Molecular biology laboratories now carry small sample tubes back and forth between a shaker and a hot or cold block.
We want to sell them one bench instrument: a heating and cooling thermo-shaker with interchangeable tube blocks.

1. Volume: 1,000 a year for four years. Works cost at most 700 euros each, with the tools spread over those four years.
2. Load at one time: at least 20 capped 1.5 ml tubes (body 10.8 mm, cone 17 degrees included, length 40.6 mm, cap 13 x 16.3 mm) and at least three strips of eight 0.2 ml tubes (body 6 mm, cone 17 degrees included, pitch 9 mm).
3. Temperature: any setting from 4 to 95 °C in a room at 25 °C, held within 0.5 °C. From 20 to 95 °C in at most 20 minutes with full tubes.
4. Mixing: a horizontal circle of 1.5 to 3 mm diameter, the same for every tube, at 300 to 1,300 rpm, with or without heating or cooling.
5. Duty: 8 hours a day, 200 days a year, for five years.
6. It must not walk on a smooth bench at any speed.
7. Size: at most 230 mm wide, 340 mm deep and 210 mm high with the cover shut. Mass at most 9 kg, so that one person can move it.
8. Mains: 100 to 240 V through a standard IEC 60320 C14 inlet, at most 200 W. Electrical safety to IEC 61010-1.
9. A 20 ml spill on top, or a day's condensate, must not reach live parts. Outside surfaces are wiped daily with 70% ethanol.
10. A user changes the block within five minutes with one hand tool.
11. The tubes stay visible under a cover that opens with one hand and stays open. Settings are read and changed at the front, in gloves.

The designer's answer:

## What the brief demands of the drive

Force grows with the circle, so I choose 2 mm, a throw of 1 mm. I design for 1,500 rpm to have speed in hand. The moving parts come to about 2.0 kg: block 0.46, thermal plate 0.28, heat sink 0.48, carrier 0.38, and tubes, tray, lid and small parts 0.4. The rotating force is 2.0 kg x 0.001 m x (157 rad/s)² = 49 N.

The duty is 8,000 hours, or 6.2 x 10⁸ turns at 1,300 rpm.

## Main choices

| Question | Chosen | Rejected, and why |
|---|---|---|
| Guiding the circle | motor eccentric and three idler cranks | Crossed linear guides: a 2 mm stroke, covered 6.2 x 10⁸ times, never spreads fresh grease under the balls |
| Heating and cooling | two thermoelectric modules, current reversed | Heater plus compressor: two systems to pay for within 700 euros |
| Place of the modules | on the moving platform | Fixed below it: a 0.5 mm air gap under 126 x 85 mm passes 0.026 x 0.0107 / 0.0005 = 0.56 W/K, so the 53 W for a 20 minute warm-up needs 95 K |
| Keeping it on the bench | counterweight | Weight alone: at 1,300 rpm 37 N pushes against 0.5 x 78 = 39 N of friction, and 9 kg leaves little to add |
| Case | two mouldings | Folded sheet: the drained top needs sealed seams on every unit |

## A circle without tilt or dead point

The cranks stand 53 mm from the motor axis at 120 degrees. They are not in line, so they have no common dead point. They carry the platform and keep it from turning. The eccentric's pin can slide 0.5 mm either way in its bearing, so the cranks alone set the height.

The centre of mass lies about 43 mm above the crank bearings. Tilt therefore lifts one crank by 49 x 43 x 2 / (3 x 53) = 27 N. Two 50 N springs and the platform's weight press each down with (100 + 20) / 3 = 40 N, so the load never reverses.

A carrier 50 K warmer grows 53 x 23 x 10⁻⁶ x 50 = 0.06 mm outward. The upper idler bearings float 0.1 mm each way in O-rings.

A steel disc, 55 x 13 mm and 8.2 mm off centre, supplies 1,990 g mm opposite the pin. Its plane is about 55 mm below the moving mass, which leaves a couple of 49 x 0.055 = 2.7 N m. Across feet 156 mm apart that is 17 N, against 39 N resting on each side. The chassis is cast iron, about 3.4 kg, to keep that weight low down.

## Moving heat through a moving stack

From the top: block, 10 mm plate, modules, finned sink. Block, plate and the water in full tubes hold about 850 J/K, so 75 K takes 64 kJ. At 24 V and 4.8 A the modules draw 115 W, which gives about 9 minutes before losses and the fall in current as the plate warms.

Two fixed 40 mm fans blow through the sink. The carrier closes the fins from below. The fans stand 1.8 mm from the sink at its nearest, and their wires do not flex. I estimate 0.36 K/W for the sink, and a need of 0.40 K/W for a block at 0 °C.

The sensor sits in the plate, so a block has no wiring. Two bimetal cut-outs, 120 °C in the plate and 75 °C in the sink, are in series with the modules.

## Tubes and block change

Caps of 13 x 16.3 mm fit a pitch of 15 x 17 mm: 25 large wells. Four strips at 9 mm pitch stand beside them: 32 small wells. Four M4 screws hold the block, and two off-centre pins fix which way round it goes. A 3 mm key undoes each screw in about nine turns.

## Water over a running gap

A rubbing seal would wear, so a silicone apron on the plate roofs the gap. It passes 1.2 mm above a kerb in the housing. The floor outside falls to a gutter 5 mm below the kerb's top, and a scupper leads over the rear wall, 29 mm to one side of the mains inlet.

## Materials and processes at 1,000 a year

| Pieces | Material | Process | What it asks |
|---|---|---|---|
| Chassis | cast iron | sand cast, milled | draft; bearing seats bored in one set-up |
| Housing, base | ABS V0 | injection moulded | 3 mm walls, draft; slides only for the vents |
| Tray, lid, hinge leaves | PC | injection moulded | straight pull |
| Block, plate, carrier | aluminium 6061-T6 | milled | flat faces, slots a saw can reach |
| Heat sink | aluminium 6063-T6 | extruded, faced | one section |
| Cranks, eccentric, balance disc | steel 11SMnPb30 | turned | offset by soft jaws or a jig |
| Motor plate, fan bracket, straps, rear panel | mild steel S235 | laser cut; bent except the plate | holes clear of bends |
| Apron | silicone | compression moulded | even 1.5 mm skin |
| Foams, key spacer, window pane | foam, PET, PC | die cut | webs of 2 mm or more |
| Key film | PC | embossed, trimmed | shallow pillows |
| Preload springs | spring steel | coiled | a hook at each end |
| Control and key boards | FR4 | etched, soldered | wide copper for the modules' 4.8 A |

Bought: motor with driver, modules, seven 608 bearings, fans, 24 V supply, inlet with fuse and switch, display, key domes, sensor and cut-outs.

## Assembly from the chassis up

1. Supply and idlers go on the chassis, then the motor with eccentric and disc, its plate left loose.
2. Lower the carrier, fit the springs, turn the drive by hand until it settles, then tighten the motor plate through holes in the carrier.
3. Add the sink, modules and plate, then the rear panel, straps, fans, and the control board with its display.
4. Fit base and feet from below, then the housing with its keypad. Stretch the apron into the plate's groove.
5. Fit block, tray and lid. Calibrate, and test earth and insulation.

## Check against the brief

| Need | Verdict |
|---|---|
| 1 Cost | Not costed. One module type for heat and cold, bought electronics, an extruded sink and moulded case parts serve it. To show 700 euros, pieces, assembly and the tools' share over 4,000 units must be added up |
| 2 Tubes | Met: 25 large for the 20 asked, and 32 small, four strips for three |
| 3 Temperature | To be tested: range, 0.5 °C and warm-up time |
| 4 Mixing | 2 mm circle met, within 1.5 to 3 mm; 300 to 1,300 rpm to be tested on a motor rated 2,000 rpm |
| 5 Duty | 608 bearings met: 0.56 x 49 + 1.8 x (40 + 27) = 148 N gives (3,300 / 148)³ x 10⁶ = 1.1 x 10¹⁰ turns, against 6.2 x 10⁸. Motor, fans, flexing leads and spring hooks to be tested |
| 6 Walking | To be tested, also for resonance on the rubber feet |
| 7 Size, mass | Size met: 200 x 304 x 184 mm, within 230 x 340 x 210. Mass 8.0 kg by estimate against 9, to be weighed |
| 8 Mains | About 146 W at 24 V, or 166 W from the mains at 88% efficiency, against 200 W: met by estimate. The 146 W is 97% of the supply's rating, so its derating in the warm case must be worked out, or a larger one chosen. The supply must be ordered for 100 to 240 V; IEC 61010-1 to be tested |
| 9 Spills, ethanol | Open: the side vents are plain slots, and water off the top's rim can run in. They need a drip ledge, and condensate needs a path clear of live parts; then to be tested |
| 10 Block change | 72 screw turns in all; five minutes to be tested |
| 11 Cover, keys | Lid met: it is clear, and at 105 degrees its weight lies behind the hinge and keeps it open. Display and keys are on the front slope. One-hand opening and key feel in gloves to be tested |

Weak spots, open or accepted:
- Cooling has only about a tenth in hand on an estimated sink. If it measures above 0.40 K/W, it needs stronger fans or more fin area. The intake foam, 8 mm thick, barely touches the sloping housing wall along its lower rim, so some air may leak; it should be 10 mm.
- One disc suits one moving mass. Other blocks must stay within 0.2 kg of this one.
- The platform stops anywhere on its circle, which suits loading by hand but not a pipetting robot.
- The 4 mm foam round the plate slows condensation but does not end it in a humid room. A path for the drips, clear of supply and boards, isn't in the model yet.
- The tips of the small wells stand slightly clear of the tubes, so heat enters through the cone above.

design.py (build123d, millimetres) builds the pieces and their assembly, and ends with product, the parts list, where each made piece names the folder of its shop programs. Its other words: bodies: what moves as one, the first standing still; joins: how the copies of a body hold; joints: a tree, each at 0 in the pose drawn; after: joints that move first; holds_by: the pair that keeps a setting, or hand, or load; loose: taken away before the rest moves; flexible: thin and springy; stops: copies that meet at the end of a range; loops: pins that close a linkage; followers: pushed along until they touch; springs: their two ends; order: each copy with the way it comes from, and how far; show: about six seconds of the product at work; comes_out: pulls right out; tube: a soft hose that may be pinched shut; yearly: how many are made in a year; spec: the ratings, loads, sizes and flows of such a product; harnesses: wires and cables with their ends, holds and runs, cut to length. Part 1 of 3:

FILE: design.py
"""Heating and cooling thermo-shaker with an exchangeable block: 0 to 100 C, 200 to 1500 rpm, 2 mm orbit."""

import math
from functools import cache

from build123d import *


# Case
WIDTH, DEPTH, WALL, DRAFT = 200, 304, 3, 2
BOW_R, FRONT_R, REAR_R, EDGE_R = 450, 25, 12, 4
BASE_Z, SEAM_Z, LIP_H, SEAM_GAP = 5, 32, 3, 0.2
BASE_TAPER, BASE_CHIN = 2, 7
ROOT_R, BOSS_ROOT_R = WALL / 2, 1  # inside the corners where walls meet, and round the screw wells
GATE_X, GATE_W, GATE_POCKET = 25, 8, 0.8  # a pocket in the base's rear edge clears the stub of the housing's gate
SCOOP_R, SCOOP_DEEP, SCOOP_TILT = 300, 6.5, 25
TONGUE_W, TONGUE_H = 138, 6
TOP_Z, CROWN_Y, CROWN_R, BLEND_R = 147, -35, 1100, 25
RECESS_W, RECESS_D, RECESS_Y, RECESS_Z, RECESS_R = 165, 166, 43, 130.5, 12
GUTTER_Y, GUTTER_Z, FALL, SCUPPER_X, SCUPPER_W, SCUPPER_L = 100, 126, 1, 30, 30, 60  # the recess drains over the rear wall, clear of the mains inlet
OPENING_W, OPENING_D, KERB_W, KERB_Z = 139, 103, 2.5, 131  # under the apron
VENTS, VENT_PITCH, VENT_W, VENT_L, VENT_Z, VENT_ROWS = 13, 9.8, 4, 35, 93, 39
CASE_SCREWS = [(s * x, y, z) for x, y, z in ((35, -130, 62), (83, 136, 112)) for s in (-1, 1)]
FEET = [(x, y) for x in (-78, 78) for y in (-92, 108)]
FOOT_D, FOOT_H, FOOT_SEAT, FOOT_POCKET = 20, 10, 2.8, 22
INLET_X, INLET_Z, INLET_CUT = -40, 53, (47.5, 27.5)  # IEC 60320 C14 with fuse and switch

# Keypad and display, placed on the sloping panel
SLOPE, PANEL_Y, PANEL_Z, PANEL_WALL = 45, -110.5, 101.5, 4.2
PANEL = Plane((0, PANEL_Y, PANEL_Z), (1, 0, 0), (0, -math.sin(math.radians(SLOPE)), math.cos(math.radians(SLOPE))))
PAD_W, PAD_TOP, PAD_TOP_R, PAD_LOW, PAD_LOW_R, PAD_CORNERS = 181, 55, 620, -52, 300, (10, 16)
FILM_T, SPACER_T, KEY_BOARD_T, PAD_MARGIN = 0.254, 0.2, 0.8, 4.5  # film of 0.010 inch
PAD_T = FILM_T + SPACER_T + KEY_BOARD_T
KEY_X, KEY_Y, KEY_D, ARROW_X, ARROW_Y, ARROW_D = 64, 20, 17, 25, 15, 14.5
KEYS = [(x, y, KEY_D) for x in (KEY_X, -KEY_X) for y in (-KEY_Y, KEY_Y)] + [(x, y - KEY_Y, ARROW_D) for x, y in ((-ARROW_X, 0), (ARROW_X, 0), (0, ARROW_Y), (0, -ARROW_Y))]
EMBOSS, DOME_D, DOME_T, KEY_TRAVEL, KEY_FREE, AIR_TRACK = 0.5, 12, 0.1, 0.55, 3, 3
WINDOW_Y, WINDOW_W, WINDOW_H = 21, 78, 17.5
PANE, KEY_PLUG = (85, 24.5), (46, -20)
PANEL_HOLES = [(0, WINDOW_Y, WINDOW_W + 2, WINDOW_H + 2), (*KEY_PLUG, 22, 13)]
LCD_W, LCD_H, LCD_HOLES, BEZEL, LCD_VIEW = 116, 37, (108, 29), (97, 28, 8), (83, 18.6)
PCB_T, STANDOFF, STANDOFF_AF, PIN_PITCH = 1.6, 10, 5.5, 2.54
BOARD_W, BOARD_H, BOARD_Y, BOARD_HOLES = 160, 66, 15, (144, 52)
LCD_DEEP = PANEL_WALL + 1.5 + BEZEL[2]
BOARD_DEEP = LCD_DEEP + PCB_T + STANDOFF

# Drive
DRIVE_Y, THROW, IDLER_R, POST_R = 36, 1, 53, 46
CHASSIS_Z, CHASSIS_W, CHASSIS_D, CHASSIS_Y, CHASSIS_T, CHASSIS_R = 13, 176, 244, 3, 9, 18
PAD_D, PAD_H, POST_D, POST_H, POST_TAP, TOWER_D, TOWER_H, MOTOR_WELL = 15, 10, 14, 37, 11, 30, 59, 66
BEARING_BORE, BEARING_D, BEARING_W, INNER_RING, SEAT_D, RELIEF_D, RELIEF_H = 8, 22, 7, 12.5, 22.03, 19, 5
FLOAT_D, SEAT_RING, SEAT_GROOVE = 22.2, (21.5, 1.5), (24.5, 2)  # the idlers' upper bearings float in O-rings, so that the warm carrier can grow
SPRING_X, SPRING_D, SPRING_WIRE, SPRING_HOLE, ANCHOR_L, ANCHOR_SINK = 52, 10, 1.4, 11, 16, 4.5  # two springs of 50 N keep the carrier down on the idlers
JOURNAL_D, JOURNAL_L, COLLAR_D, COLLAR_H, COLLAR_AF, CRANK_TAP = 7.99, 6.8, 12, 4, 10, 8
MOTOR_D, MOTOR_L, MOTOR_PCD, SPIGOT_D, SHAFT_D, SHAFT_L, SHAFT_FLAT, MOTOR_PLATE_T = 60, 30, 44, 22, 8, 18, 3.5, 3
HUB_D, HUB_H, NECK_D, NECK_H, NECK_FLAT, END_FLOAT = 20, 8, 15.97, 13, 7.3, 0.5
HUB_BORE, DRIVE_PIN_L = SHAFT_L - MOTOR_PLATE_T, BEARING_W + 2 * END_FLOAT
DISC_D, DISC_T, DISC_BORE, DISC_OFFSET = 55, 13, 16, 8.2  # it balances the platform with a full block
CARRIER_T, CARRIER_BOSS, CARRIER_EAR, KEY_HOLE = 11, 30, 14, 6

# Thermal stack
SINK_L, SINK_W, SINK_H, SINK_BASE, SINK_LEG, SINK_FOOT, SINK_FOOT_T = 126, 90, 34, 6, 3, 10, 4
FINS, FIN_PITCH, FIN_T, FIN_H = 13, 6, 1.8, 27
SINK_HOLES, STACK_HOLES = (60, 101), (54, 66)
PELTIER, PELTIER_T, FOAM_T = 40, 4, 6  # the foam is drawn free; the plate squeezes it to the modules' height
PLATE_T, PLATE_R, BUSH_D, BUSH_FLANGE, BUSH_SINK = 10, 3, 4.5, 7, 6
GROOVE_LAND, GROOVE_H, GROOVE_DEEP = 1, 1.2, 1.5  # round the plate's edge; it squeezes the apron's inner edge tight
EDGE_FOAM_T, EDGE_FOAM_H, LEAD_GAP = 4, 8, 32
CUTOUT, SENSOR_D, SENSOR_L, SENSOR_X, EDGE_HOLE_Z = (8, 20, 3.8), 3, 25, -9, 4
BOND_X, BOND_DEEP = 11, 9  # the plate's earth screw

# Block: 25 wells for tube 1.5 and 32 for tube 0.2
BLOCK_W, BLOCK_D, BLOCK_H, BANK_H, LEDGE_W, LEDGE_T = 108, 85, 33, 18, 126, 4
COLUMNS, COLUMN_PITCH, SLIT, SLIT_Z = 5, (15, 17), 2, 7
WELL_D, WELL_STRAIGHT, WELL_ANGLE, WELL_TIP = 11, 12, 8.5, 6  # both tubes have a cone of 17 degrees included
SMALL_D, SMALL_STRAIGHT, SMALL_TIP, SMALL_DEEP = 6.1, 3.5, 3.2, 14.4
SMALL_SEAT, SMALL_RELIEF = 5, 0.12  # the tube bears on the cone down to this diameter; below it, where only drills reach, the cone stands back
SMALL_X, SMALL_ROWS, SMALL_PITCH, LEAD_IN = (-49.5, -40.5, 40.5, 49.5), 8, 9, 0.5  # pitch of ANSI/SLAS 4, for strips of eight
BLOCK_HOLES = (117, 44)
PILOTS, PILOT_L, PILOT_PROUD = [(s * BLOCK_HOLES[0] / 2, 34) for s in (-1, 1)], 8, 3  # two pins find the block's place, one way round
PILOT_SEAT = (2.98, 5.5)  # pressed in
WELLS = [((i - COLUMNS // 2) * COLUMN_PITCH[0], (j - COLUMNS // 2) * COLUMN_PITCH[1]) for i in range(COLUMNS) for j in range(COLUMNS)]
SMALL_WELLS = [(x, (j - (SMALL_ROWS - 1) / 2) * SMALL_PITCH) for x in SMALL_X for j in range(SMALL_ROWS)]
TUBE, SMALL_TUBE = (10.8, 40.6, 18, 13), (6, 21, 11, 7)  # diameter, length, cone, rim

# Tray and lid; heights from the block's underside
TRAY_W, TRAY_D, TRAY_H, TRAY_R, TRAY_WALL, TRAY_WELL, TRAY_FOOT = 147, 118, 20, 7, 2.5, (127, 97), 0.5
TRAY_ROOT_R = 1.2  # inside the corners where walls meet
SLEEVE_D = 4.5  # sleeves take the tray screws' load off the plastic
APRON_W, APRON_D, APRON_R, APRON_H, APRON_T, APRON_FALL = 154, 125, 10, 4, 1.5, 0.6
NOTCH_W, NOTCH_H, NOTCH_R = 39, 10, 6
LID_W, LID_D, LID_Z, LID_H, LID_WALL, LID_DRAFT = 122, 92, 9.5, 39.5, 2, 1.5
THUMB_W, THUMB_H, THUMB_DEEP, LID_RIBS = 32, 22, 0.7, (16, 32, 48)
LEAF_X, LEAF_W, LEAF_T, LEAF_ROOT, LEAF_H = 40, 13, 2, 4.5, 18
HINGE_Y, HINGE_UP, KNUCKLE_R, LUG_T, PIN_D, PIN_L, LID_OPEN = 54, 4, 3.5, 4, 3, 24, 105
RING_CORD, RING_GAP = 2, 1.5  # an O-ring on each side of a leaf brakes the lid; drawn free, from the lug into the leaf

# Fan, supply and brackets
FAN, FAN_T, FAN_HOLES, FAN_BORE, FAN_HUB, FAN_FLANGE, FAN_X, FAN_Z = 40, 20, 32, 37.4, 22, 3.5, 85.8, 100  # two, side by side before the fins
INTAKE_W, INTAKE_H, INTAKE_RIM, INTAKE_T = 94, 62, 7, 8  # a foam frame joins the fans to the vents; drawn free, the housing squeezes it
SUPPLY, SUPPLY_HOLES, SUPPLY_AT, SUPPLY_STEP, TERMINAL_PITCH, TERMINAL_H = (159, 97, 30), (117, 77), (11.5, -72.5), 17, 9.5, 17
SUPPLY_THREAD = 2  # no screw may enter the supply further
SHEET, STRAP_T, STRAP_W, STRAP_Y, STRAP_TIE_Z = 2, 3, 16, -21.5, 34
STRAP_LEAN = 35  # from upright: a strap's back turns away below the foot of the orbiting sink
REAR_Y, REAR_W, REAR_H = 146, 64, 53
STRAP_SCREWS = [(s * BOARD_HOLES[0] / 2, -7) for s in (-1, 1)]
FAN_SCREWS = [(FAN_X - 9, DRIVE_Y + s * 20) for s in (-1, 1)]
REAR_SCREWS = [(INLET_X + s * 14, 115) for s in (-1, 1)]
EARTH_SCREWS = [(-70, 78), (25, 113)]  # of the mains, and of the thermal plate
SUPPLY_SCREWS = [(SUPPLY_AT[0] + i * SUPPLY_HOLES[0] / 2, SUPPLY_AT[1] + j * SUPPLY_HOLES[1] / 2) for i in (-1, 1) for j in (-1, 1)]
TAPPED_PADS = [*STRAP_SCREWS, *FAN_SCREWS, *REAR_SCREWS, *EARTH_SCREWS]
TIE_EAR, TIE_BASE, TIE_H = 9, 2, 4.5
CHASSIS_TIES, MOTOR_TIE, SINK_TIES, SINK_TIE_Z = [(-71, 50), (-71, 15), (52, 104)], (-24, -42), [(-22, -1), (10, 1)], 25  # the tie mounts' screws; on the sink, x and side
M3_CLEAR, M4_CLEAR = 3.4, 4.5

# Levels
DECK_Z, MOTOR_Z, TOWER_Z = CHASSIS_Z + PAD_H, CHASSIS_Z + POST_H, CHASSIS_Z + TOWER_H
HUB_Z, CARRIER_Z = MOTOR_Z + MOTOR_PLATE_T, TOWER_Z + COLLAR_H
SINK_Z = CARRIER_Z + CARRIER_T
PELTIER_Z = SINK_Z + SINK_H
PLATE_Z = PELTIER_Z + PELTIER_T
BLOCK_Z, BLOCK_Y = PLATE_Z + PLATE_T, DRIVE_Y + THROW
HINGE_Z = TRAY_H + HINGE_UP
APRON_Z = BLOCK_Z - GROOVE_LAND - (GROOVE_H - APRON_T) / 2
ANCHOR_Z = (CHASSIS_Z + ANCHOR_SINK - PIN_D / 2, SINK_Z - ANCHOR_SINK + PIN_D / 2)
SPRING_Z = ANCHOR_Z[0] - (PIN_D + SPRING_WIRE) / 2
SPRING_L, DRIVE_PIN_Z = ANCHOR_Z[1] - ANCHOR_Z[0] + PIN_D + SPRING_WIRE, CARRIER_Z - END_FLOAT - HUB_Z

UP, DOWN = (Align.CENTER, Align.CENTER, Align.MIN), (Align.CENTER, Align.CENTER, Align.MAX)


def tan(degrees):
    return math.tan(math.radians(degrees))


def polar(radius, degrees):
    return radius * math.cos(math.radians(degrees)), radius * math.sin(math.radians(degrees))


def corners(pitch):
    return [(i * pitch[0] / 2, j * pitch[1] / 2) for i in (-1, 1) for j in (-1, 1)]


IDLERS = [polar(IDLER_R, angle) for angle in (90, 210, 330)]
POSTS = [polar(POST_R, angle) for angle in (30, 150, 270)]
SPRINGS = [(-SPRING_X, 0), (SPRING_X, 0)]
MOTOR_SCREWS = [polar(MOTOR_PCD / 2, angle) for angle in range(45, 360, 90)]


def turned(*outline):
    """A solid of revolution about Z through (radius, height) points."""
    with BuildPart() as solid:
        with BuildSketch(Plane.XZ):
            Polygon(*outline, align=None)
        revolve(axis=Axis.Z)
    return solid.part


def round_ended(z, ball, *outline):
    """As turned, but from a ball end at the height z, which runs into the tubes' cone."""
    with BuildPart() as solid:
        with BuildSketch(Plane.XZ):
            with BuildLine():
                tip = CenterArc((0, z + ball), ball, -90, 90 - WELL_ANGLE)
                Polyline(tip @ 1, *outline, tip @ 0)
            make_face()
        revolve(axis=Axis.Z)
    return solid.part


def drilled(d, depth):
    """A blind hole from z = 0 down, with the drill's point."""
    return turned((0, 0), (0, -depth - d / 2 / tan(59)), (d / 2, -depth), (d / 2, 0))


def rounded(*outline):
    """A polygon through (u, v, corner radius) points."""
    with BuildSketch() as polygon:
        with BuildLine():
            FilletPolyline(*[point[:2] for point in outline], radius=[point[2] for point in outline], close=True)
        make_face()
    return polygon.sketch


def drafted(width, depth, radius, z, height, draft, floor_r=0):
    """A rounded block from z, which narrows by the draft along its height; floor_r rounds its lower edge."""
    with BuildPart() as block:
        with BuildSketch(Plane.XY.offset(z)):
            RectangleRounded(width, depth, radius)
        extrude(amount=abs(height), dir=(0, 0, math.copysign(1, height)), taper=draft)
        if floor_r:
            fillet(block.faces().sort_by(Axis.Z)[0].edges(), floor_r)
    return block.part


def plan(inset=0, chin=0):
    """The outline of the case at the seam, drawn in all round, and its bowed front further by chin."""
    x, y, bow = WIDTH / 2 - inset, DEPTH / 2 - inset, BOW_R - inset
    front = -y + chin + bow - math.sqrt(bow**2 - x**2)
    with BuildSketch() as outline:
        with BuildLine():
            Polyline((x, front), (x, y), (-x, y), (-x, front))
            ThreePointArc((-x, front), (0, -y + chin), (x, front))
        make_face()
        fillet(outline.vertices().group_by(Axis.Y)[0], FRONT_R - inset)
        fillet(outline.vertices().group_by(Axis.Y)[-1], REAR_R - inset)
    return outline.sketch


def rising(inset, height, draft=DRAFT):
    """The plan, carried up from the seam."""
    with BuildPart() as solid:
        with BuildSketch(Plane.XY.offset(SEAM_Z)):
            add(plan(inset))
        extrude(amount=height, taper=draft)
    return solid.part


def notch(x, y, width, height):
    """A notch in the housing's lower edge, through the front or rear wall."""
    with BuildPart() as solid:
        with BuildSketch(Plane.XZ.offset(-y)) as side:
            with Locations((x, SEAM_Z)):
                Trapezoid(width, height, 85, align=(Align.CENTER, Align.MIN))
            fillet(side.vertices().group_by(Axis.Y)[-1], 5)
        extrude(amount=14, both=True)
    return solid.part


def housing_notches():
    return [notch(0, -DEPTH / 2 + 5, TONGUE_W, TONGUE_H), notch(INLET_X, DEPTH / 2, INLET_CUT[0] + 14, INLET_Z - SEAM_Z + 17)]


def keypad_outline(inset=0):
    with BuildSketch() as outline:
        with Locations((0, PAD_TOP - PAD_TOP_R)):
            Circle(PAD_TOP_R - inset)
        with Locations((0, PAD_LOW + PAD_LOW_R)):
            Circle(PAD_LOW_R - inset, mode=Mode.INTERSECT)
        Rectangle(PAD_W - 2 * inset, PAD_W, mode=Mode.INTERSECT)
        fillet(outline.vertices().group_by(Axis.Y)[-1], PAD_CORNERS[0] - inset)
        fillet(outline.vertices().group_by(Axis.Y)[0], PAD_CORNERS[1] - inset)
    return outline.sketch


def recess(inset=0):
    """The hollow in the top; its floor falls from front and rear to a gutter behind the tray."""
    rise = (RECESS_Z - GUTTER_Z) / (RECESS_Y + RECESS_D / 2 - GUTTER_Y)
    with BuildPart() as hollow:
        with BuildSketch(Plane.YZ):
            with Locations((GUTTER_Y, GUTTER_Z - inset)):
                Polygon((0, 0), (RECESS_D, RECESS_D * rise), (-RECESS_D, RECESS_D * rise), (-RECESS_D, RECESS_D * tan(FALL)), align=None)
        extrude(amount=WIDTH, both=True)
        with Locations((0, RECESS_Y)):
            add(drafted(RECESS_W + 2 * inset, RECESS_D + 2 * inset, RECESS_R + inset, GUTTER_Z - inset - 1, 35, -3), mode=Mode.INTERSECT)
        fillet([e for e in hollow.edges() if e.bounding_box().max.Z < RECESS_Z + 1 and abs(e.center().Y - GUTTER_Y) > 1], ROOT_R + inset)
    return hollow.part


@cache
def housing_form(inset=0, panel_inset=0):
    """The solid shape of the housing: outside, or so far inside its wall."""
    with BuildPart() as form:
        add(rising(inset, TOP_Z - SEAM_Z + 2))
        with BuildSketch(Plane.YZ) as side:
            with Locations((CROWN_Y, TOP_Z - CROWN_R)):
                Circle(CROWN_R - inset)
            Rectangle(DEPTH + 20, DEPTH + 20, mode=Mode.INTERSECT)
            face = PANEL.offset(-panel_inset).origin
            with Locations((face.Y, face.Z)):
                Rectangle(DEPTH, DEPTH, SLOPE, (Align.CENTER, Align.MIN), Mode.SUBTRACT)
            fillet(side.vertices().sort_by(Axis.Y)[-1], BLEND_R - inset)
        extrude(amount=WIDTH, both=True, mode=Mode.INTERSECT)
        fillet([e for e in form.edges() if e.bounding_box().min.Z > SEAM_Z + 1 and not (e.geom_type == GeomType.LINE and e.bounding_box().size.X > 100 and e.center().Y < 0)], EDGE_R - inset)
        add(recess(inset), mode=Mode.SUBTRACT)
        fillet(form.edges(Select.NEW), ROOT_R)
        with Locations(Location((SCUPPER_X, GUTTER_Y + SCUPPER_L / 2 - 5, GUTTER_Z - 1), (-FALL, 0, 0))):
            add(drafted(SCUPPER_W + 2 * inset, SCUPPER_L + 2 * inset, 3 + inset, -inset, 20, -3, ROOT_R + inset), mode=Mode.SUBTRACT)
    return form.part


def housing_opening():
    return drafted(OPENING_W, OPENING_D, 3, GUTTER_Z - WALL, 12, -DRAFT).moved(Location((0, DRIVE_Y, 0)))


def make_housing():
    with BuildPart() as housing:
        add(housing_form())
        add(housing_form(WALL, PANEL_WALL), mode=Mode.SUBTRACT)
        add(rising(WALL / 2 - SEAM_GAP / 2, LIP_H + SEAM_GAP), mode=Mode.SUBTRACT)  # rebate for the base's lip
        add(housing_notches(), mode=Mode.SUBTRACT)
        with Locations((0, DRIVE_Y)):  # a kerb keeps spills out of the opening
            add(drafted(OPENING_W + 2 * KERB_W, OPENING_D + 2 * KERB_W, 3 + KERB_W, GUTTER_Z, KERB_Z - GUTTER_Z, DRAFT))
        fillet(housing.edges(Select.NEW), ROOT_R)
        add(housing_opening(), mode=Mode.SUBTRACT)
        with BuildPart():  # screw bosses, cored up to the wall
            for x, y, z in CASE_SCREWS:
                with Locations((x, y, z)):
                    add(turned((1.7, 0), (4.3, 0), (4.3 + 25 * tan(1), 25), (1.7 - 25 * tan(0.5), 25)))
            add(housing_form(WALL - 0.5, PANEL_WALL - 0.5), mode=Mode.INTERSECT)
        for deep, inset in ((FILM_T, 0), (PAD_T, PAD_MARGIN)):  # beds of key film and key board; their banks lean back so that they draw
            with BuildSketch(PANEL.offset(-deep)):
                add(keypad_outline(inset - 0.3))
            extrude(amount=deep + 0.3, taper=-SLOPE - 2, mode=Mode.SUBTRACT)
        with BuildSketch(PANEL):
            for x, y, width, height in PANEL_HOLES:
                with Locations((x, y)):
                    Rectangle(width, height)
        extrude(amount=-PANEL_WALL, mode=Mode.SUBTRACT)
        with BuildSketch(Plane.YZ.offset(WIDTH / 2), Plane.YZ.offset(-WIDTH / 2)):
            with Locations((DRIVE_Y, VENT_Z)):
                with GridLocations(VENT_PITCH, VENT_ROWS, VENTS, 2):
                    SlotOverall(VENT_L, VENT_W, rotation=90)
        extrude(amount=8, both=True, mode=Mode.SUBTRACT)
    return housing.part


@cache
def base_form(inset=0):
    """The solid shape of the base, with a scoop for the fingers under each side and the front."""
    with BuildPart() as form:
        share = 1 - inset / (SEAM_Z - BASE_Z)
        with BuildSketch(Plane.XY.offset(BASE_Z + inset)):
            add(plan(inset + BASE_TAPER * share, BASE_CHIN * share))
        with BuildSketch(Plane.XY.offset(SEAM_Z)):
            add(plan(inset))
        loft(ruled=True)
        fillet(form.faces().sort_by(Axis.Z)[0].edges(), max(EDGE_R - inset, ROOT_R))
        down, out = polar(SCOOP_R - SCOOP_DEEP, SCOOP_TILT)
        with Locations([(s * (WIDTH / 2 - BASE_TAPER + out), DRIVE_Y, BASE_Z - down) for s in (-1, 1)]):
            Sphere(SCOOP_R + inset, rotation=(90, 0, -90), mode=Mode.SUBTRACT)
        with Locations((0, BASE_CHIN + BASE_TAPER - DEPTH / 2 - out, BASE_Z - down)):
            Sphere(SCOOP_R + inset, rotation=(90, 0, -90), mode=Mode.SUBTRACT)
        if inset:
            fillet([e for e in form.edges().filter_by_position(Axis.Z, BASE_Z + SCOOP_DEEP, SEAM_Z - 1) if e.length > WIDTH / 4], ROOT_R - 0.1)
    return form.part


def base_pockets():
    """The seats of the feet and the wells of the case screws, which open downward."""
    hole, foot = M4_CLEAR / 2, FOOT_POCKET / 2
    with BuildPart() as seat:
        add(turned((0, BASE_Z), (foot + 0.3, BASE_Z), (foot, FOOT_H), (hole + 0.05, FOOT_H), (hole, CHASSIS_Z), (0, CHASSIS_Z)))
        fillet(seat.edges().filter_by(GeomType.CIRCLE).sort_by(SortBy.RADIUS)[-2], foot - FOOT_D / 2)
    seats = [seat.part.moved(Location((x, y, 0))) for x, y in FEET]
    wells = [turned((0, BASE_Z), (4.4 + (z - BASE_Z) * tan(1), BASE_Z), (4.4, z - WALL), (hole + 0.05, z - WALL), (hole, z), (0, z)).moved(Location((x, y, 0))) for x, y, z in CASE_SCREWS]
    return seats + wells


def make_base():
    floor = BASE_Z + WALL
    with BuildPart() as base:
        add(base_form())
        add(base_form(WALL), mode=Mode.SUBTRACT)
        with BuildPart():  # the lip, and the tongue that shows in the front
            add(rising(0, TONGUE_H))
            add(notch(0, -DEPTH / 2 + 5, TONGUE_W - 2 * SEAM_GAP, TONGUE_H - SEAM_GAP), mode=Mode.INTERSECT)
            add(rising(WALL / 2 + SEAM_GAP / 2, LIP_H))
            add(rising(WALL, TONGUE_H, -1), mode=Mode.SUBTRACT)
        with BuildPart() as seats:
            with Locations([(x, y, floor - 1) for x, y in FEET]):
                Cone(FOOT_POCKET / 2 + WALL + 0.3, FOOT_POCKET / 2 + WALL - 0.1, CHASSIS_Z - floor + 1, align=UP)
            fillet(seats.edges().group_by(Axis.Z)[-1], WALL)
        fillet(base.edges(Select.NEW), ROOT_R)
        for x, y, z in CASE_SCREWS:
            with Locations((x, y, floor - 1)):
                Cone(6.8 + (z - floor) * tan(1), 6.8, z - floor + 1, align=UP)
            fillet(base.edges(Select.NEW).filter_by_position(Axis.Z, floor - 0.1, SEAM_Z), BOSS_ROOT_R)
        with Locations((GATE_X, DEPTH / 2)):
            add(drafted(GATE_W + 2, WALL + SEAM_GAP, 0.5, SEAM_Z, -GATE_POCKET, DRAFT), mode=Mode.SUBTRACT)
        add(base_pockets(), mode=Mode.SUBTRACT)
    return base.part


def make_key_film():
    """Printed polycarbonate film with a pillow over each dome."""
    with BuildPart() as film:
        with BuildSketch():
            add(keypad_outline())
            with Locations((0, WINDOW_Y)):
                RectangleRounded(WINDOW_W, WINDOW_H, 1.2, mode=Mode.SUBTRACT)
        extrude(amount=FILM_T)
        for x, y, d in KEYS:
            for z, mode in ((FILM_T, Mode.ADD), (0, Mode.SUBTRACT)):
                with Locations((x, y, z)):
                    Cone(d / 2, d / 2 - EMBOSS, EMBOSS, align=UP, mode=mode)
    return film.part


def make_key_spacer():
    """Adhesive film. It leaves the key film free round each pillow, so that the dome's click is felt; tracks let a pressed key's air out."""
    with BuildPart() as spacer:
        with BuildSketch():
            add(keypad_outline(PAD_MARGIN))
            for x, y, d in KEYS:
                with Locations((x, y)):
                    Circle(d / 2 + KEY_FREE, mode=Mode.SUBTRACT)
            with GridLocations(2 * KEY_X, 0, 2, 1):
                Rectangle(AIR_TRACK, 2 * KEY_Y, mode=Mode.SUBTRACT)
            with Locations((0, -KEY_Y)):
                Rectangle(2 * KEY_X, AIR_TRACK, mode=Mode.SUBTRACT)
                Rectangle(AIR_TRACK, 2 * ARROW_Y, mode=Mode.SUBTRACT)
            with Locations((0, WINDOW_Y)):
                RectangleRounded(PANE[0] + 1, PANE[1] + 1, 1.5, mode=Mode.SUBTRACT)
        extrude(amount=SPACER_T)
    return spacer.part


def make_key_board():
    with BuildPart() as board:
        with BuildSketch():
            add(keypad_outline(PAD_MARGIN))
            with Locations((0, WINDOW_Y)):
                RectangleRounded(PANE[0] + 1, PANE[1] + 1, 1.5, mode=Mode.SUBTRACT)
        extrude(amount=KEY_BOARD_T)
    return board.part


def make_window_pane():
    """It lies on the housing, flush with the spacer; the key film is stuck over its edge all round."""
    with BuildPart() as pane:
        with BuildSketch():
            RectangleRounded(*PANE, 1.5)
        extrude(amount=KEY_BOARD_T + SPACER_T)
    return pane.part


# The control board faces away from the panel, so that its x is the product's -x.
LCD_Y = WINDOW_Y - BOARD_Y
KEY_NETS, STACK_NETS = ["ROW1", "ROW2", "COL1", "COL2", "COL3", "COL4"], ["TEC_A", "TEC_MID", "TEC_MID", "TEC_CUT", "TEC_CUT", "TEC_B"]
MOTOR_NETS, FAN_NETS = ["+24V", "GND", "SPEED", "TACHO"], ["+24V", "+24V", "FAN_LOW", "FAN_LOW", "STALL1", "STALL2"]
HEADER_PINS = [((i - 0.5) * PIN_PITCH, (3.5 - j) * PIN_PITCH) for j in range(8) for i in (0, 1)]


def make_control_board():
    with BuildPart() as board:
        with BuildSketch():
            RectangleRounded(BOARD_W, BOARD_H, 2)
            with Locations(*corners(BOARD_HOLES), *[(x, y + LCD_Y) for x, y in corners(LCD_HOLES)]):
                Circle(1.6, mode=Mode.SUBTRACT)
            with Locations([(LCD_HOLES[0] / 2 + x, LCD_Y + y) for x, y in HEADER_PINS]):
                Circle(0.5, mode=Mode.SUBTRACT)
        extrude(amount=PCB_T)
    return board.part


def chassis_casting(stock=0):
    """The chassis as cast, with so much stock on the faces that are machined."""
    with BuildPart() as casting:
        with Locations((0, CHASSIS_Y)):
            add(drafted(CHASSIS_W, CHASSIS_D, CHASSIS_R, CHASSIS_T, -CHASSIS_T - stock, -3))
        for places, d, height, draft in ((IDLERS, TOWER_D, TOWER_H, 1.5), (POSTS, POST_D, POST_H, 2)):
            with Locations([(x, y + DRIVE_Y, CHASSIS_T) for x, y in places]):
                Cone(d / 2 + (height - CHASSIS_T) * tan(draft), d / 2 - stock * tan(draft), height + stock - CHASSIS_T, align=UP)
        fillet([e for e in casting.edges().filter_by(GeomType.CIRCLE).filter_by_position(Axis.Z, CHASSIS_T, CHASSIS_T) if e.is_closed], 3)
        with Locations([(x, y, CHASSIS_T) for x, y in TAPPED_PADS + SUPPLY_SCREWS]):
            Cone(PAD_D / 2, PAD_D / 2 - (PAD_H - CHASSIS_T + stock) * tan(50), PAD_H - CHASSIS_T + stock, align=UP)
        with Locations((0, DRIVE_Y, -stock)):
            Cone(MOTOR_WELL / 2 - stock * tan(3), MOTOR_WELL / 2 + PAD_H * 2 * tan(3), PAD_H * 2 + stock, align=UP, mode=Mode.SUBTRACT)
    return casting.part


def make_chassis():
    with BuildPart() as chassis:
        add(chassis_casting())
        with Locations([(x, y + DRIVE_Y, TOWER_H) for x, y in IDLERS]):  # seats of 608 bearings
            CounterBoreHole(RELIEF_D / 2, SEAT_D / 2, BEARING_W, BEARING_W + RELIEF_H)
        with Locations([(x, y + DRIVE_Y, POST_H) for x, y in POSTS]):
            add(drilled(4, POST_TAP), mode=Mode.SUBTRACT)
        with Locations(TAPPED_PADS + FEET):
            Hole(2)
        with Locations(SUPPLY_SCREWS):
            Hole(M3_CLEAR / 2)
        with Locations(CHASSIS_TIES):
            Hole(1.5)
        with Locations([Location((x, y + DRIVE_Y, 0), (180, 0, 0)) for x, y in SPRINGS]):
            CounterBoreHole(SPRING_HOLE / 2, ANCHOR_L / 2 + 0.5, ANCHOR_SINK)
    return chassis.part


def make_motor_plate():
    """A triangle over the three posts, with a wing for the tie mount."""
    r = POST_D / 2 + 1
    corner, wing, front = POST_R + 2 * r, MOTOR_TIE[0] - 5, -POST_R - r
    with BuildPart() as plate:
        with BuildSketch():
            add(rounded((*polar(corner, 30), r), (*polar(corner, 150), r), (wing, -corner - wing / tan(30), 3), (wing, front, 3), (r * tan(30), front, r)))
            with Locations(MOTOR_TIE):
                Circle(1.5, mode=Mode.SUBTRACT)
            Circle(SPIGOT_D / 2 + 0.15, mode=Mode.SUBTRACT)
            with Locations(POSTS + MOTOR_SCREWS):
                Circle(M4_CLEAR / 2, mode=Mode.SUBTRACT)
        extrude(amount=MOTOR_PLATE_T)
    return plate.part


def make_crank():
    """Idler crank: the lower journal stands in the chassis, the upper one carries the carrier."""
    with BuildPart() as crank:
        Cylinder(COLLAR_D / 2, COLLAR_H / 2, align=UP)
        Cylinder(JOURNAL_D / 2, JOURNAL_L, align=DOWN)
        with Locations((0, THROW, COLLAR_H)):
            Cylinder(COLLAR_D / 2, COLLAR_H / 2, align=DOWN)
            Cylinder(JOURNAL_D / 2, JOURNAL_L, align=UP)
        chamfer(crank.edges().group_by(Axis.Z)[0] + crank.edges().group_by(Axis.Z)[-1], 0.4)
        Box(COLLAR_AF, 2 * COLLAR_D, 4 * JOURNAL_L, mode=Mode.INTERSECT)  # flats for a spanner
        with Locations((0, THROW, COLLAR_H + JOURNAL_L), Location((0, 0, -JOURNAL_L), (180, 0, 0))):
            add(drilled(4, CRANK_TAP), mode=Mode.SUBTRACT)
    return crank.part


def make_eccentric():
    """It sits on the end of the motor's shaft; its pin slides in the carrier's bearing, so that the idlers alone set the height."""
    with BuildPart() as eccentric:
        Cylinder(HUB_D / 2, HUB_H, align=UP)
        Cylinder(NECK_D / 2, HUB_H + NECK_H, align=UP)
        with Locations((0, THROW, DRIVE_PIN_Z)):
            Cylinder(COLLAR_D / 2, DRIVE_PIN_Z - HUB_H - NECK_H, align=DOWN)
            Cylinder(JOURNAL_D / 2, DRIVE_PIN_L, align=UP)
        chamfer(eccentric.edges().group_by(Axis.Z)[-1], 0.4)
        Cylinder(SHAFT_D / 2 + 0.01, HUB_BORE, align=UP, mode=Mode.SUBTRACT)
        with Locations((0, THROW, DRIVE_PIN_Z + DRIVE_PIN_L)):
            add(drilled(4, CRANK_TAP), mode=Mode.SUBTRACT)
        with Locations(Location((0, 0, HUB_H / 2), (-90, 0, 0))):  # set screw, on the shaft's flat
            Cylinder(2, HUB_D, align=UP, mode=Mode.SUBTRACT)
        with Locations((0, NECK_FLAT, HUB_H + DISC_T / 2)):  # this flat keys the disc opposite the pin
            Box(NECK_D, 2, 6, align=(Align.CENTER, Align.MIN, Align.CENTER), mode=Mode.SUBTRACT)
    return eccentric.part


def make_balance_disc():
    with BuildPart() as disc:
        with Locations((0, -DISC_OFFSET)):
            Cylinder(DISC_D / 2, DISC_T, align=UP)
        chamfer(disc.edges().filter_by(GeomType.CIRCLE), 0.5)
        Hole(DISC_BORE / 2)
        with Locations(Location((0, 0, DISC_T / 2), (-90, 0, 0))):
            Cylinder(2.5, DISC_D, align=UP, mode=Mode.SUBTRACT)
    return disc.part


def carrier_outline():
    """It covers the sink's fins from below, so that they form a tunnel."""
    (x, y), ear, boss = corners(SINK_HOLES)[-1], CARRIER_EAR / 2, CARRIER_BOSS / 2
    half = [(x + ear - 2, -y - ear), (SINK_L / 2, -SINK_W / 2 - 2), (SINK_L / 2, SINK_W / 2 + 2), (boss, IDLER_R + boss)]
    return half + [(-u, v) for u, v in reversed(half)]


def make_carrier():
    with BuildPart() as carrier:
        with BuildSketch():
            Polygon(*carrier_outline(), align=None)
            fillet(vertices(), CARRIER_EAR / 2)
        extrude(amount=CARRIER_T)
        for places, d in (([(0, 0)], SEAT_D), (IDLERS, FLOAT_D)):  # seats of 608 bearings
            with Locations([Location((x, y, 0), (180, 0, 0)) for x, y in places]):
                CounterBoreHole(RELIEF_D / 2, d / 2, BEARING_W)
        with Locations([(x, y, BEARING_W / 2) for x, y in IDLERS]):
            Cylinder(SEAT_GROOVE[0] / 2, SEAT_GROOVE[1], mode=Mode.SUBTRACT)
        with Locations([(x, y, CARRIER_T) for x, y in SPRINGS]):
            CounterBoreHole(SPRING_HOLE / 2, ANCHOR_L / 2 + 0.5, ANCHOR_SINK)
        with Locations(corners(SINK_HOLES)):
            Hole(2)
        with Locations(POSTS):  # the motor plate is tightened through these, once the four cranks turn freely
            Hole(KEY_HOLE / 2)
    return carrier.part


def make_preload_spring():
    eye = SPRING_WIRE / 2 + 2
    with BuildPart() as spring:
        add(make_ring(SPRING_D - 2 * SPRING_WIRE, SPRING_D, SPRING_L))
        with Locations((0, 0, eye), (0, 0, SPRING_L - eye)):
            Cylinder(2, SPRING_D, rotation=(90, 0, 0), mode=Mode.SUBTRACT)
    return spring.part


def cut_out_pocket(depth):
    """It runs out through the front edge of a piece so deep."""
    with BuildSketch() as pocket:
        with Locations((0, (CUTOUT[1] - depth) / 2)):
            RectangleRounded(CUTOUT[0] + 0.2, CUTOUT[1] + 8, 3.5)
    return pocket.sketch


def sink_section():
    """The extruded section as (y, z, corner radius), from one foot round to the other."""
    out, root = SINK_W / 2, SINK_H - SINK_BASE
    half = [(out, SINK_H, 0.5), (out, SINK_FOOT_T, 1), (out + SINK_FOOT, SINK_FOOT_T, 0.5), (out + SINK_FOOT, 0, 0.5), (out - SINK_LEG, 0, 0.5), (out - SINK_LEG, root, 1)]
    fin = [(FIN_T / 2, root, 1), (FIN_T / 2, root - FIN_H, 0.5), (-FIN_T / 2, root - FIN_H, 0.5), (-FIN_T / 2, root, 1)]
    fins = [(y + (FINS // 2 - k) * FIN_PITCH, z, r) for k in range(FINS) for y, z, r in fin]
    return half + fins + [(-y, z, r) for y, z, r in reversed(half)]


SINK_TIE_SEATS = [Plane((x, side * SINK_W / 2, SINK_TIE_Z), (-side, 0, 0), (0, side, 0)) for x, side in SINK_TIES]


def make_heat_sink():
    with BuildPart() as sink:
        with BuildSketch(Plane.YZ):
            add(rounded(*sink_section()))
        extrude(amount=SINK_L / 2, both=True)
        with Locations(corners(SINK_HOLES)):
            Hole(M4_CLEAR / 2)
        with Locations([(x, y, SINK_H) for x, y in corners(STACK_HOLES)]):
            Hole(1.5, SINK_BASE + 1)
        with Locations(SINK_TIE_SEATS):
            Hole(1.5, SINK_LEG)
        with BuildSketch(Plane.XY.offset(SINK_H)):
            add(cut_out_pocket(SINK_W))
        extrude(amount=-CUTOUT[2], mode=Mode.SUBTRACT)
    return sink.part


def plate_outline(grow=0):
    with BuildSketch() as outline:
        RectangleRounded(LEDGE_W + 2 * grow, BLOCK_D + 2 * grow, PLATE_R + grow)
    return outline.sketch


def make_insulation():
    with BuildPart() as foam:
        with BuildSketch():
            add(plate_outline())
            with GridLocations(STACK_HOLES[0], 0, 2, 1):
                RectangleRounded(PELTIER + 1, PELTIER + 1, 1, mode=Mode.SUBTRACT)
            with Locations(corners(STACK_HOLES)):
                Circle(FOAM_T / 2, mode=Mode.SUBTRACT)
        extrude(amount=FOAM_T)
    return foam.part


def make_edge_foam():
    """One of two halves that keep the cold plate's edge from sweating; the leads leave between them."""
    with BuildPart() as foam:
        with BuildSketch():
            add(plate_outline(EDGE_FOAM_T))
            add(plate_outline(), mode=Mode.SUBTRACT)
            split(bisect_by=Plane.YZ.offset(LEAD_GAP / 2))
        extrude(amount=EDGE_FOAM_H)
    return foam.part


def apron_form(inset=0):
    """The apron as a solid below z = 0: outside, or so far inside its skin."""
    with BuildPart() as form:
        add(drafted(APRON_W - 2 * inset, APRON_D - 2 * inset, APRON_R - inset, -APRON_H, APRON_H - APRON_FALL - inset, DRAFT))
        loft([form.faces().sort_by(Axis.Z)[-1], plate_outline().face().moved(Location((0, 0, -inset)))], ruled=True)
    return form.part


def make_apron():
    """A silicone roof round the plate: it sheds what drains from block and tray over the kerb, and covers the running gap."""
    with BuildPart() as apron:
        add(apron_form())
        add(apron_form(APRON_T), mode=Mode.SUBTRACT)
        with BuildSketch():
            add(plate_outline(-GROOVE_DEEP))
        extrude(amount=-APRON_T, mode=Mode.SUBTRACT)
    return apron.part


def make_thermal_plate():
    with BuildPart() as plate:
        with BuildSketch():
            add(plate_outline())
        extrude(amount=PLATE_T)
        with BuildSketch(Plane.XY.offset(PLATE_T - GROOVE_LAND)):
            add(plate_outline(1))
            add(plate_outline(-GROOVE_DEEP), mode=Mode.SUBTRACT)
        extrude(amount=-GROOVE_H, mode=Mode.SUBTRACT)
        with Locations([(x, y, PLATE_T) for x, y in PILOTS]):
            add(drilled(*PILOT_SEAT), mode=Mode.SUBTRACT)
        with Locations(corners(BLOCK_HOLES)):
            Hole(2)
        with Locations([(x, y, PLATE_T) for x, y in corners(STACK_HOLES)]):
            CounterBoreHole(BUSH_D / 2 + 0.05, BUSH_FLANGE / 2 + 0.5, BUSH_SINK)
        with BuildSketch():
            add(cut_out_pocket(BLOCK_D))
        extrude(amount=CUTOUT[2], mode=Mode.SUBTRACT)
        with Locations(Location((SENSOR_X, -BLOCK_D / 2, EDGE_HOLE_Z), (90, 0, 0))):
            add(drilled(SENSOR_D + 0.1, SENSOR_L - 1), mode=Mode.SUBTRACT)
        with Locations(Location((BOND_X, BLOCK_D / 2, EDGE_HOLE_Z), (-90, 0, 0))):
            add(drilled(3, BOND_DEEP), mode=Mode.SUBTRACT)
    return plate.part


WELL_DEEP = WELL_STRAIGHT + (WELL_D - WELL_TIP * tan(45 - WELL_ANGLE / 2)) / 2 / tan(WELL_ANGLE)


def small_depth(d):
    """How far down a small well's cone has this diameter."""
    return SMALL_STRAIGHT + (SMALL_D - d) / 2 / tan(WELL_ANGLE)


def well_mouth(d, straight):
    return (d / 2, -straight), (d / 2, -LEAD_IN), (d / 2 + LEAD_IN, 0), (0, 0)


def large_well():
    """It follows the tube's cone as far as its round tip."""
    return round_ended(-WELL_DEEP, WELL_TIP / 2, *well_mouth(WELL_D, WELL_STRAIGHT))


def small_well():
    relief = [(d / 2, -small_depth(d - 2 * SMALL_RELIEF)) for d in (SMALL_TIP, SMALL_SEAT)]
    return turned((0, -SMALL_DEEP - SMALL_TIP / 2 / tan(59)), (SMALL_TIP / 2, -SMALL_DEEP), *relief, (SMALL_SEAT / 2, -small_depth(SMALL_SEAT)), *well_mouth(SMALL_D, SMALL_STRAIGHT))


def make_block():
    size = [COLUMNS * pitch - SLIT for pitch in COLUMN_PITCH]
    with BuildPart() as block:
        Box(LEDGE_W, BLOCK_D, LEDGE_T, align=UP)
        Box(BLOCK_W, BLOCK_D, BANK_H, align=UP)
        Box(*size, BLOCK_H, align=UP)
        with Locations((0, 0, SLIT_Z)):
            with GridLocations(COLUMN_PITCH[0], 0, COLUMNS - 1, 1):
                Box(SLIT, BLOCK_D, BLOCK_H, align=UP, mode=Mode.SUBTRACT)
        with Locations((0, 0, BANK_H)):
            with GridLocations(0, COLUMN_PITCH[1], 1, COLUMNS - 1):
                Box(size[0], SLIT, BLOCK_H, align=UP, mode=Mode.SUBTRACT)
        with Locations([(x, y, BLOCK_H) for x, y in WELLS]):
            add(large_well(), mode=Mode.SUBTRACT)
        with Locations([(x, y, BANK_H) for x, y in SMALL_WELLS]):
            add(small_well(), mode=Mode.SUBTRACT)
        with GridLocations(*BLOCK_HOLES, 2, 2):
            Hole(M4_CLEAR / 2)
        with GridLocations(BLOCK_HOLES[0], 0, 2, 1):
            Hole(1.5)
        with Locations(PILOTS):
            Hole(PIN_D / 2 + 0.1)
    return block.part


def finger_notch(grow=0):
    with BuildPart() as cut:
        with BuildSketch(Plane.XZ.offset(TRAY_WELL[1] / 2 - 2)) as side:
            x, low = NOTCH_W / 2 + grow, TRAY_H - NOTCH_H - grow
            top = x + NOTCH_H * tan(3)
            half = [(x, low), (top, TRAY_H - grow), (top + 2 * NOTCH_R, TRAY_H - grow), (top + 2 * NOTCH_R, TRAY_H + 2)]
            Polygon(*half, *[(-u, v) for u, v in reversed(half)], align=None)
            fillet(side.vertices().filter_by_position(Axis.X, -top - 1, top + 1).group_by(Axis.Y)[-1], NOTCH_R - grow)
            if grow:
                fillet(side.vertices().group_by(Axis.Y)[0], grow)
        extrude(amount=20)
    return cut.part


def tray_room():
    """The hollow under the tray, and inside its rim."""
    w, flare = 2 * TRAY_WALL, 2 * (TRAY_H + TRAY_WALL) * tan(DRAFT)
    with BuildPart() as room:
        add(drafted(TRAY_W - w + flare, TRAY_D - w + flare, TRAY_R - TRAY_WALL, -TRAY_WALL, TRAY_H, DRAFT))
        add(drafted(TRAY_WELL[0] + w - 0.5, TRAY_WELL[1] + w - 0.5, 1.5 + TRAY_WALL, LEDGE_T, TRAY_H, -1, TRAY_ROOT_R + TRAY_WALL), mode=Mode.SUBTRACT)
        add(finger_notch(TRAY_WALL), mode=Mode.SUBTRACT)
        fillet(room.edges().filter_by(Axis.X).group_by(Axis.Z)[-1], TRAY_ROOT_R)
    return room.part


def tray_body():
    flare = 2 * (TRAY_H + TRAY_FOOT) * tan(DRAFT)
    with BuildPart() as body:
        add(drafted(TRAY_W + flare, TRAY_D + flare, TRAY_R, -TRAY_FOOT, TRAY_H + TRAY_FOOT, DRAFT))
        fillet(body.edges().group_by(Axis.Z)[-1], 1.2)
    return body.part


def make_tray(drilled_lugs=True):
    floor = LEDGE_T + TRAY_WALL
    with BuildPart() as tray:
        add(tray_body())
        add(drafted(*TRAY_WELL, 1.5, TRAY_H, floor - TRAY_H, 1, TRAY_ROOT_R), mode=Mode.SUBTRACT)
        add(finger_notch(), mode=Mode.SUBTRACT)
        add(tray_room(), mode=Mode.SUBTRACT)
        with Locations([(x, -TRAY_WELL[1] / 2 + 1.3) for x in (-LEAF_X, LEAF_X)]):  # the lid rests on these ribs
            add(drafted(1.8, 4.6, 0.5, floor, LID_Z - floor, 1))
        with BuildSketch(Plane.XY.offset(LEDGE_T)):
            RectangleRounded(BLOCK_W + 1, BLOCK_D + 4, 0.5)  # the well drains onto the apron, before and behind the block
            with GridLocations(*BLOCK_HOLES, 2, 2):
                RectangleRounded(9, 9, 2)
            with Locations((-BLOCK_HOLES[0] / 2, 0)):
                Circle(SLEEVE_D / 2 + 0.1)
            with Locations((BLOCK_HOLES[0] / 2, 0)):  # a slot lets the hot tray grow
                SlotOverall(SLEEVE_D + 1.2, SLEEVE_D + 0.2)
        extrude(amount=TRAY_WALL + TRAY_ROOT_R, mode=Mode.SUBTRACT)
        with BuildPart():  # hinge lugs
            with BuildSketch(Plane.YZ):
                with Locations((HINGE_Y, TRAY_H)):
                    Trapezoid(2 * KNUCKLE_R + 0.8, HINGE_UP + KNUCKLE_R, 87, align=(Align.CENTER, Align.MIN))
                fillet(vertices().group_by(Axis.Y)[-1], KNUCKLE_R - 0.3)
            extrude(amount=TRAY_W / 2, both=True)
            with Locations([(x + s * (LEAF_W / 2 + RING_GAP + LUG_T / 2), HINGE_Y) for x in (-LEAF_X, LEAF_X) for s in (-1, 1)]):
                lugs = add(drafted(LUG_T, 10, 0.5, TRAY_H, 10, 1), mode=Mode.PRIVATE)
            add(lugs, mode=Mode.INTERSECT)
        if drilled_lugs:
            with Locations((0, HINGE_Y, HINGE_Z)):
                Cylinder(PIN_D / 2 + 0.05, TRAY_W, rotation=(0, 90, 0), mode=Mode.SUBTRACT)
    return tray.part


def lid_back(z):
    """Half the lid's depth at a height above its edge."""
    return LID_D / 2 + (LID_H - z) * tan(LID_DRAFT)


def lid_form(inset=0):
    flare = 2 * LID_H * tan(LID_DRAFT) - 2 * inset
    with BuildPart() as form:
        add(drafted(LID_W + flare, LID_D + flare, 4 - inset, 0, LID_H - inset, LID_DRAFT))
        fillet(form.edges().group_by(Axis.Z)[-1], max(1.5 - inset, 0.4))
    return form.part


def lid_relief():
    """The back wall stops short, so that it swings clear of the block."""
    high = TRAY_H + 0.5 - LID_Z
    with BuildPart() as cut:
        with BuildSketch(Plane.YZ):
            Polygon((LID_D / 2 - 8, 0), (LID_D / 2 + 5, 0), (LID_D / 2 + 4, high), (LID_D / 2 - 4, high), align=None)
        extrude(amount=LID_W / 2 + 5, both=True)
    return cut.part


def make_lid():
    with BuildPart() as lid:
        add(lid_form())
        with Locations([(s * x, lid_back(0)) for x in LID_RIBS for s in (-1, 1)]):
            add(drafted(1.6, 2.6, 0.3, 0, LID_H - 1.5, 0.5).moved(Location((0, -0.7, 0))))
        add(lid_form(LID_WALL), mode=Mode.SUBTRACT)
        add(lid_relief(), mode=Mode.SUBTRACT)
        with BuildSketch(Plane((0, -lid_back(LID_H), LID_H), (1, 0, 0), (0, -1, tan(LID_DRAFT)))) as thumb:
            with Locations((0, -THUMB_H)):
                Trapezoid(THUMB_W - 2, THUMB_H + 1, 92.5, align=(Align.CENTER, Align.MIN))
            fillet(thumb.vertices().group_by(Axis.Y)[0], 5)
        extrude(amount=THUMB_DEEP, both=True, mode=Mode.SUBTRACT)
    return lid.part


def make_hinge_leaf():
    """About its pin, which lies along Z; the heel lands on the tray's rim when the lid is open."""
    wall = lambda v: lid_back(HINGE_Z - LID_Z + v) - HINGE_Y
    heel, tip = polar(HINGE_UP, LID_OPEN - 90), polar(HINGE_UP * math.sqrt(2), LID_OPEN - 45)
    with BuildPart() as leaf:
        with BuildSketch():
            Polygon((wall(-2), -2), (0, -2), heel, tip, (wall(tip[1]) + LEAF_ROOT, tip[1]), (wall(LEAF_H) + LEAF_T, LEAF_H), (wall(LEAF_H), LEAF_H), align=None)
            Circle(KNUCKLE_R)
            Circle(PIN_D / 2 + 0.1, mode=Mode.SUBTRACT)
        extrude(amount=LEAF_W / 2, both=True, taper=0.5)
    return leaf.part


def strip(t, *path):
    """The side view of sheet bent along a mid-line, with an inside radius of one thickness."""
    with BuildSketch() as side:
        with BuildLine():
            FilletPolyline(*path, radius=1.5 * t)
        trace(line_width=t)
    return side.sketch


def strap_path():
    """The mid-line of a board strap as (y, z) over the deck: foot, riser, back and slope."""
    mid = PANEL.offset(-BOARD_DEEP - PCB_T - STRAP_T / 2)
    low, high = (mid.from_local_coords((0, BOARD_Y + v)) - Vector(0, 0, DECK_Z) for v in (-BOARD_H / 2, BOARD_H / 2 + 7))
    return [(STRAP_SCREWS[0][1] + 7, STRAP_T / 2), (STRAP_Y, STRAP_T / 2), (STRAP_Y, high.Z - (STRAP_Y - high.Y) / tan(STRAP_LEAN)), (high.Y, high.Z), (low.Y, low.Z)]

STRAP_TIE_SEAT = Plane((0, STRAP_Y + STRAP_T / 2, STRAP_TIE_Z), (1, 0, 0), (0, 1, 0))


def make_board_strap():
    with BuildPart() as strap:
        with BuildSketch(Plane.YZ):
            add(strip(STRAP_T, *strap_path()))
        extrude(amount=STRAP_W / 2, both=True)
        with Locations((0, STRAP_SCREWS[0][1], STRAP_T)):
            Hole(M4_CLEAR / 2, STRAP_T)
        with Locations(Pos(0, 0, -DECK_Z) * PANEL.location * Pos(0, BOARD_Y, -BOARD_DEEP - PCB_T)):
            with GridLocations(0, BOARD_HOLES[1], 1, 2):
                Hole(1.5, STRAP_T)
        with Locations(STRAP_TIE_SEAT):
            Hole(1.5, STRAP_T)
    return strap.part


FAN_UP, FAN_FOOT, FAN_WAIST = FAN_Z - DECK_Z, FAN_X - FAN_SCREWS[0][0] + 7, 56
FAN_TOP = FAN_UP + FAN / 2 + 2


def fan_bracket_path(top):
    return [(-FAN_FOOT, SHEET / 2), (SHEET / 2, SHEET / 2), (SHEET / 2, top)]


def fan_bracket_face(low=0):
    """The bracket seen from the intake vents, from the height low upward."""
    half = [(FAN_WAIST / 2, low, 0), (FAN_WAIST / 2, 10, 2), (INTAKE_W / 2, FAN_TOP - INTAKE_H, 3), (INTAKE_W / 2, FAN_TOP, 3)]
    with BuildSketch() as face:
        add(rounded(*half, *[(-y, z, r) for y, z, r in reversed(half)]))
        with Locations((-FAN / 2, FAN_UP), (FAN / 2, FAN_UP)):
            Circle(FAN_BORE / 2, mode=Mode.SUBTRACT)
            with Locations(corners((FAN_HOLES, FAN_HOLES))[::3]):
                Circle(M3_CLEAR / 2, mode=Mode.SUBTRACT)
    return face.sketch


def make_fan_bracket():
    with BuildPart() as bracket:
        with BuildSketch(Plane.XZ):
            add(strip(SHEET, *fan_bracket_path(FAN_UP + FAN)))
        extrude(amount=INTAKE_W, both=True)
        with BuildSketch(Plane.YZ):
            add(fan_bracket_face())
        extrude(amount=FAN, both=True, mode=Mode.INTERSECT)
        with Locations([(x - FAN_X, y - DRIVE_Y) for x, y in FAN_SCREWS]):
            Hole(M4_CLEAR / 2)
    return bracket.part


def make_intake_gasket():
    with BuildPart() as gasket:
        with BuildSketch():
            RectangleRounded(INTAKE_W, INTAKE_H, 3)
            with Locations((0, 2)):
                RectangleRounded(INTAKE_W - 2 * INTAKE_RIM, INTAKE_H - 2 * INTAKE_RIM, 2, mode=Mode.SUBTRACT)
        extrude(amount=INTAKE_T)
    return gasket.part


REAR_FOOT = REAR_Y - REAR_SCREWS[0][1] + 7


def make_rear_panel():
    with BuildPart() as panel:
        with BuildSketch(Plane.YZ):
            add(strip(SHEET, (-REAR_FOOT, SHEET / 2), (-SHEET / 2, SHEET / 2), (-SHEET / 2, REAR_H)))
        extrude(amount=REAR_W / 2, both=True)
        with BuildSketch(Plane.XZ):
            with Locations((0, INLET_Z - DECK_Z)):
                RectangleRounded(*INLET_CUT, 1.5)
        extrude(amount=SHEET, mode=Mode.SUBTRACT)
        with Locations([(x - INLET_X, y - REAR_Y) for x, y in REAR_SCREWS]):
            Hole(M4_CLEAR / 2)
    return panel.part


# Bought parts


def make_screw(d, length, head, high, recess):
    """With a socket for a key of the size recess, or else with a cross recess."""
    with BuildPart() as screw:
        Cylinder(head / 2, high, align=UP)
        fillet(screw.edges().group_by(Axis.Z)[-1], 0.4 if high == d else high * 0.6)
        Cylinder(d / 2, length, align=DOWN)
        with BuildSketch(Plane.XY.offset(high)):
            if recess:
                RegularPolygon(recess / 2, 6, major_radius=False)
            else:
                Rectangle(d, d / 4)
                Rectangle(d / 4, d)
        extrude(amount=-high * 0.55, mode=Mode.SUBTRACT)
    return screw.part


def make_set_screw(d, length):
    with BuildPart() as screw:
        Cylinder(d / 2, length, align=DOWN)
        chamfer(screw.edges().group_by(Axis.Z)[0], d / 8)
        with BuildSketch():
            RegularPolygon(d / 4, 6, major_radius=False)
        extrude(amount=-length * 0.4, mode=Mode.SUBTRACT)
    return screw.part


def make_ring(bore, outside, high):
    return turned((bore / 2, 0), (outside / 2, 0), (outside / 2, high), (bore / 2, high))


def make_nut():
    with BuildPart() as nut:
        with BuildSketch():
            RegularPolygon(5.5 / 2, 6, major_radius=False)
            Circle(1.5, mode=Mode.SUBTRACT)
        extrude(amount=2.4)
    return nut.part


def make_pin(length):
    return turned((0, 0), (PIN_D / 2 - 0.3, 0), (PIN_D / 2, 0.3), (PIN_D / 2, length - 0.3), (PIN_D / 2 - 0.3, length), (0, length))


def make_o_ring(bore, cord):
    with BuildPart() as ring:
        Torus((bore + cord) / 2, cord / 2)
    return ring.part


def make_bush():
    return turned((1.55, -PLATE_T + BUSH_SINK), (BUSH_D / 2, -PLATE_T + BUSH_SINK), (BUSH_D / 2, 0), (BUSH_FLANGE / 2, 0), (BUSH_FLANGE / 2, 1), (1.55, 1))
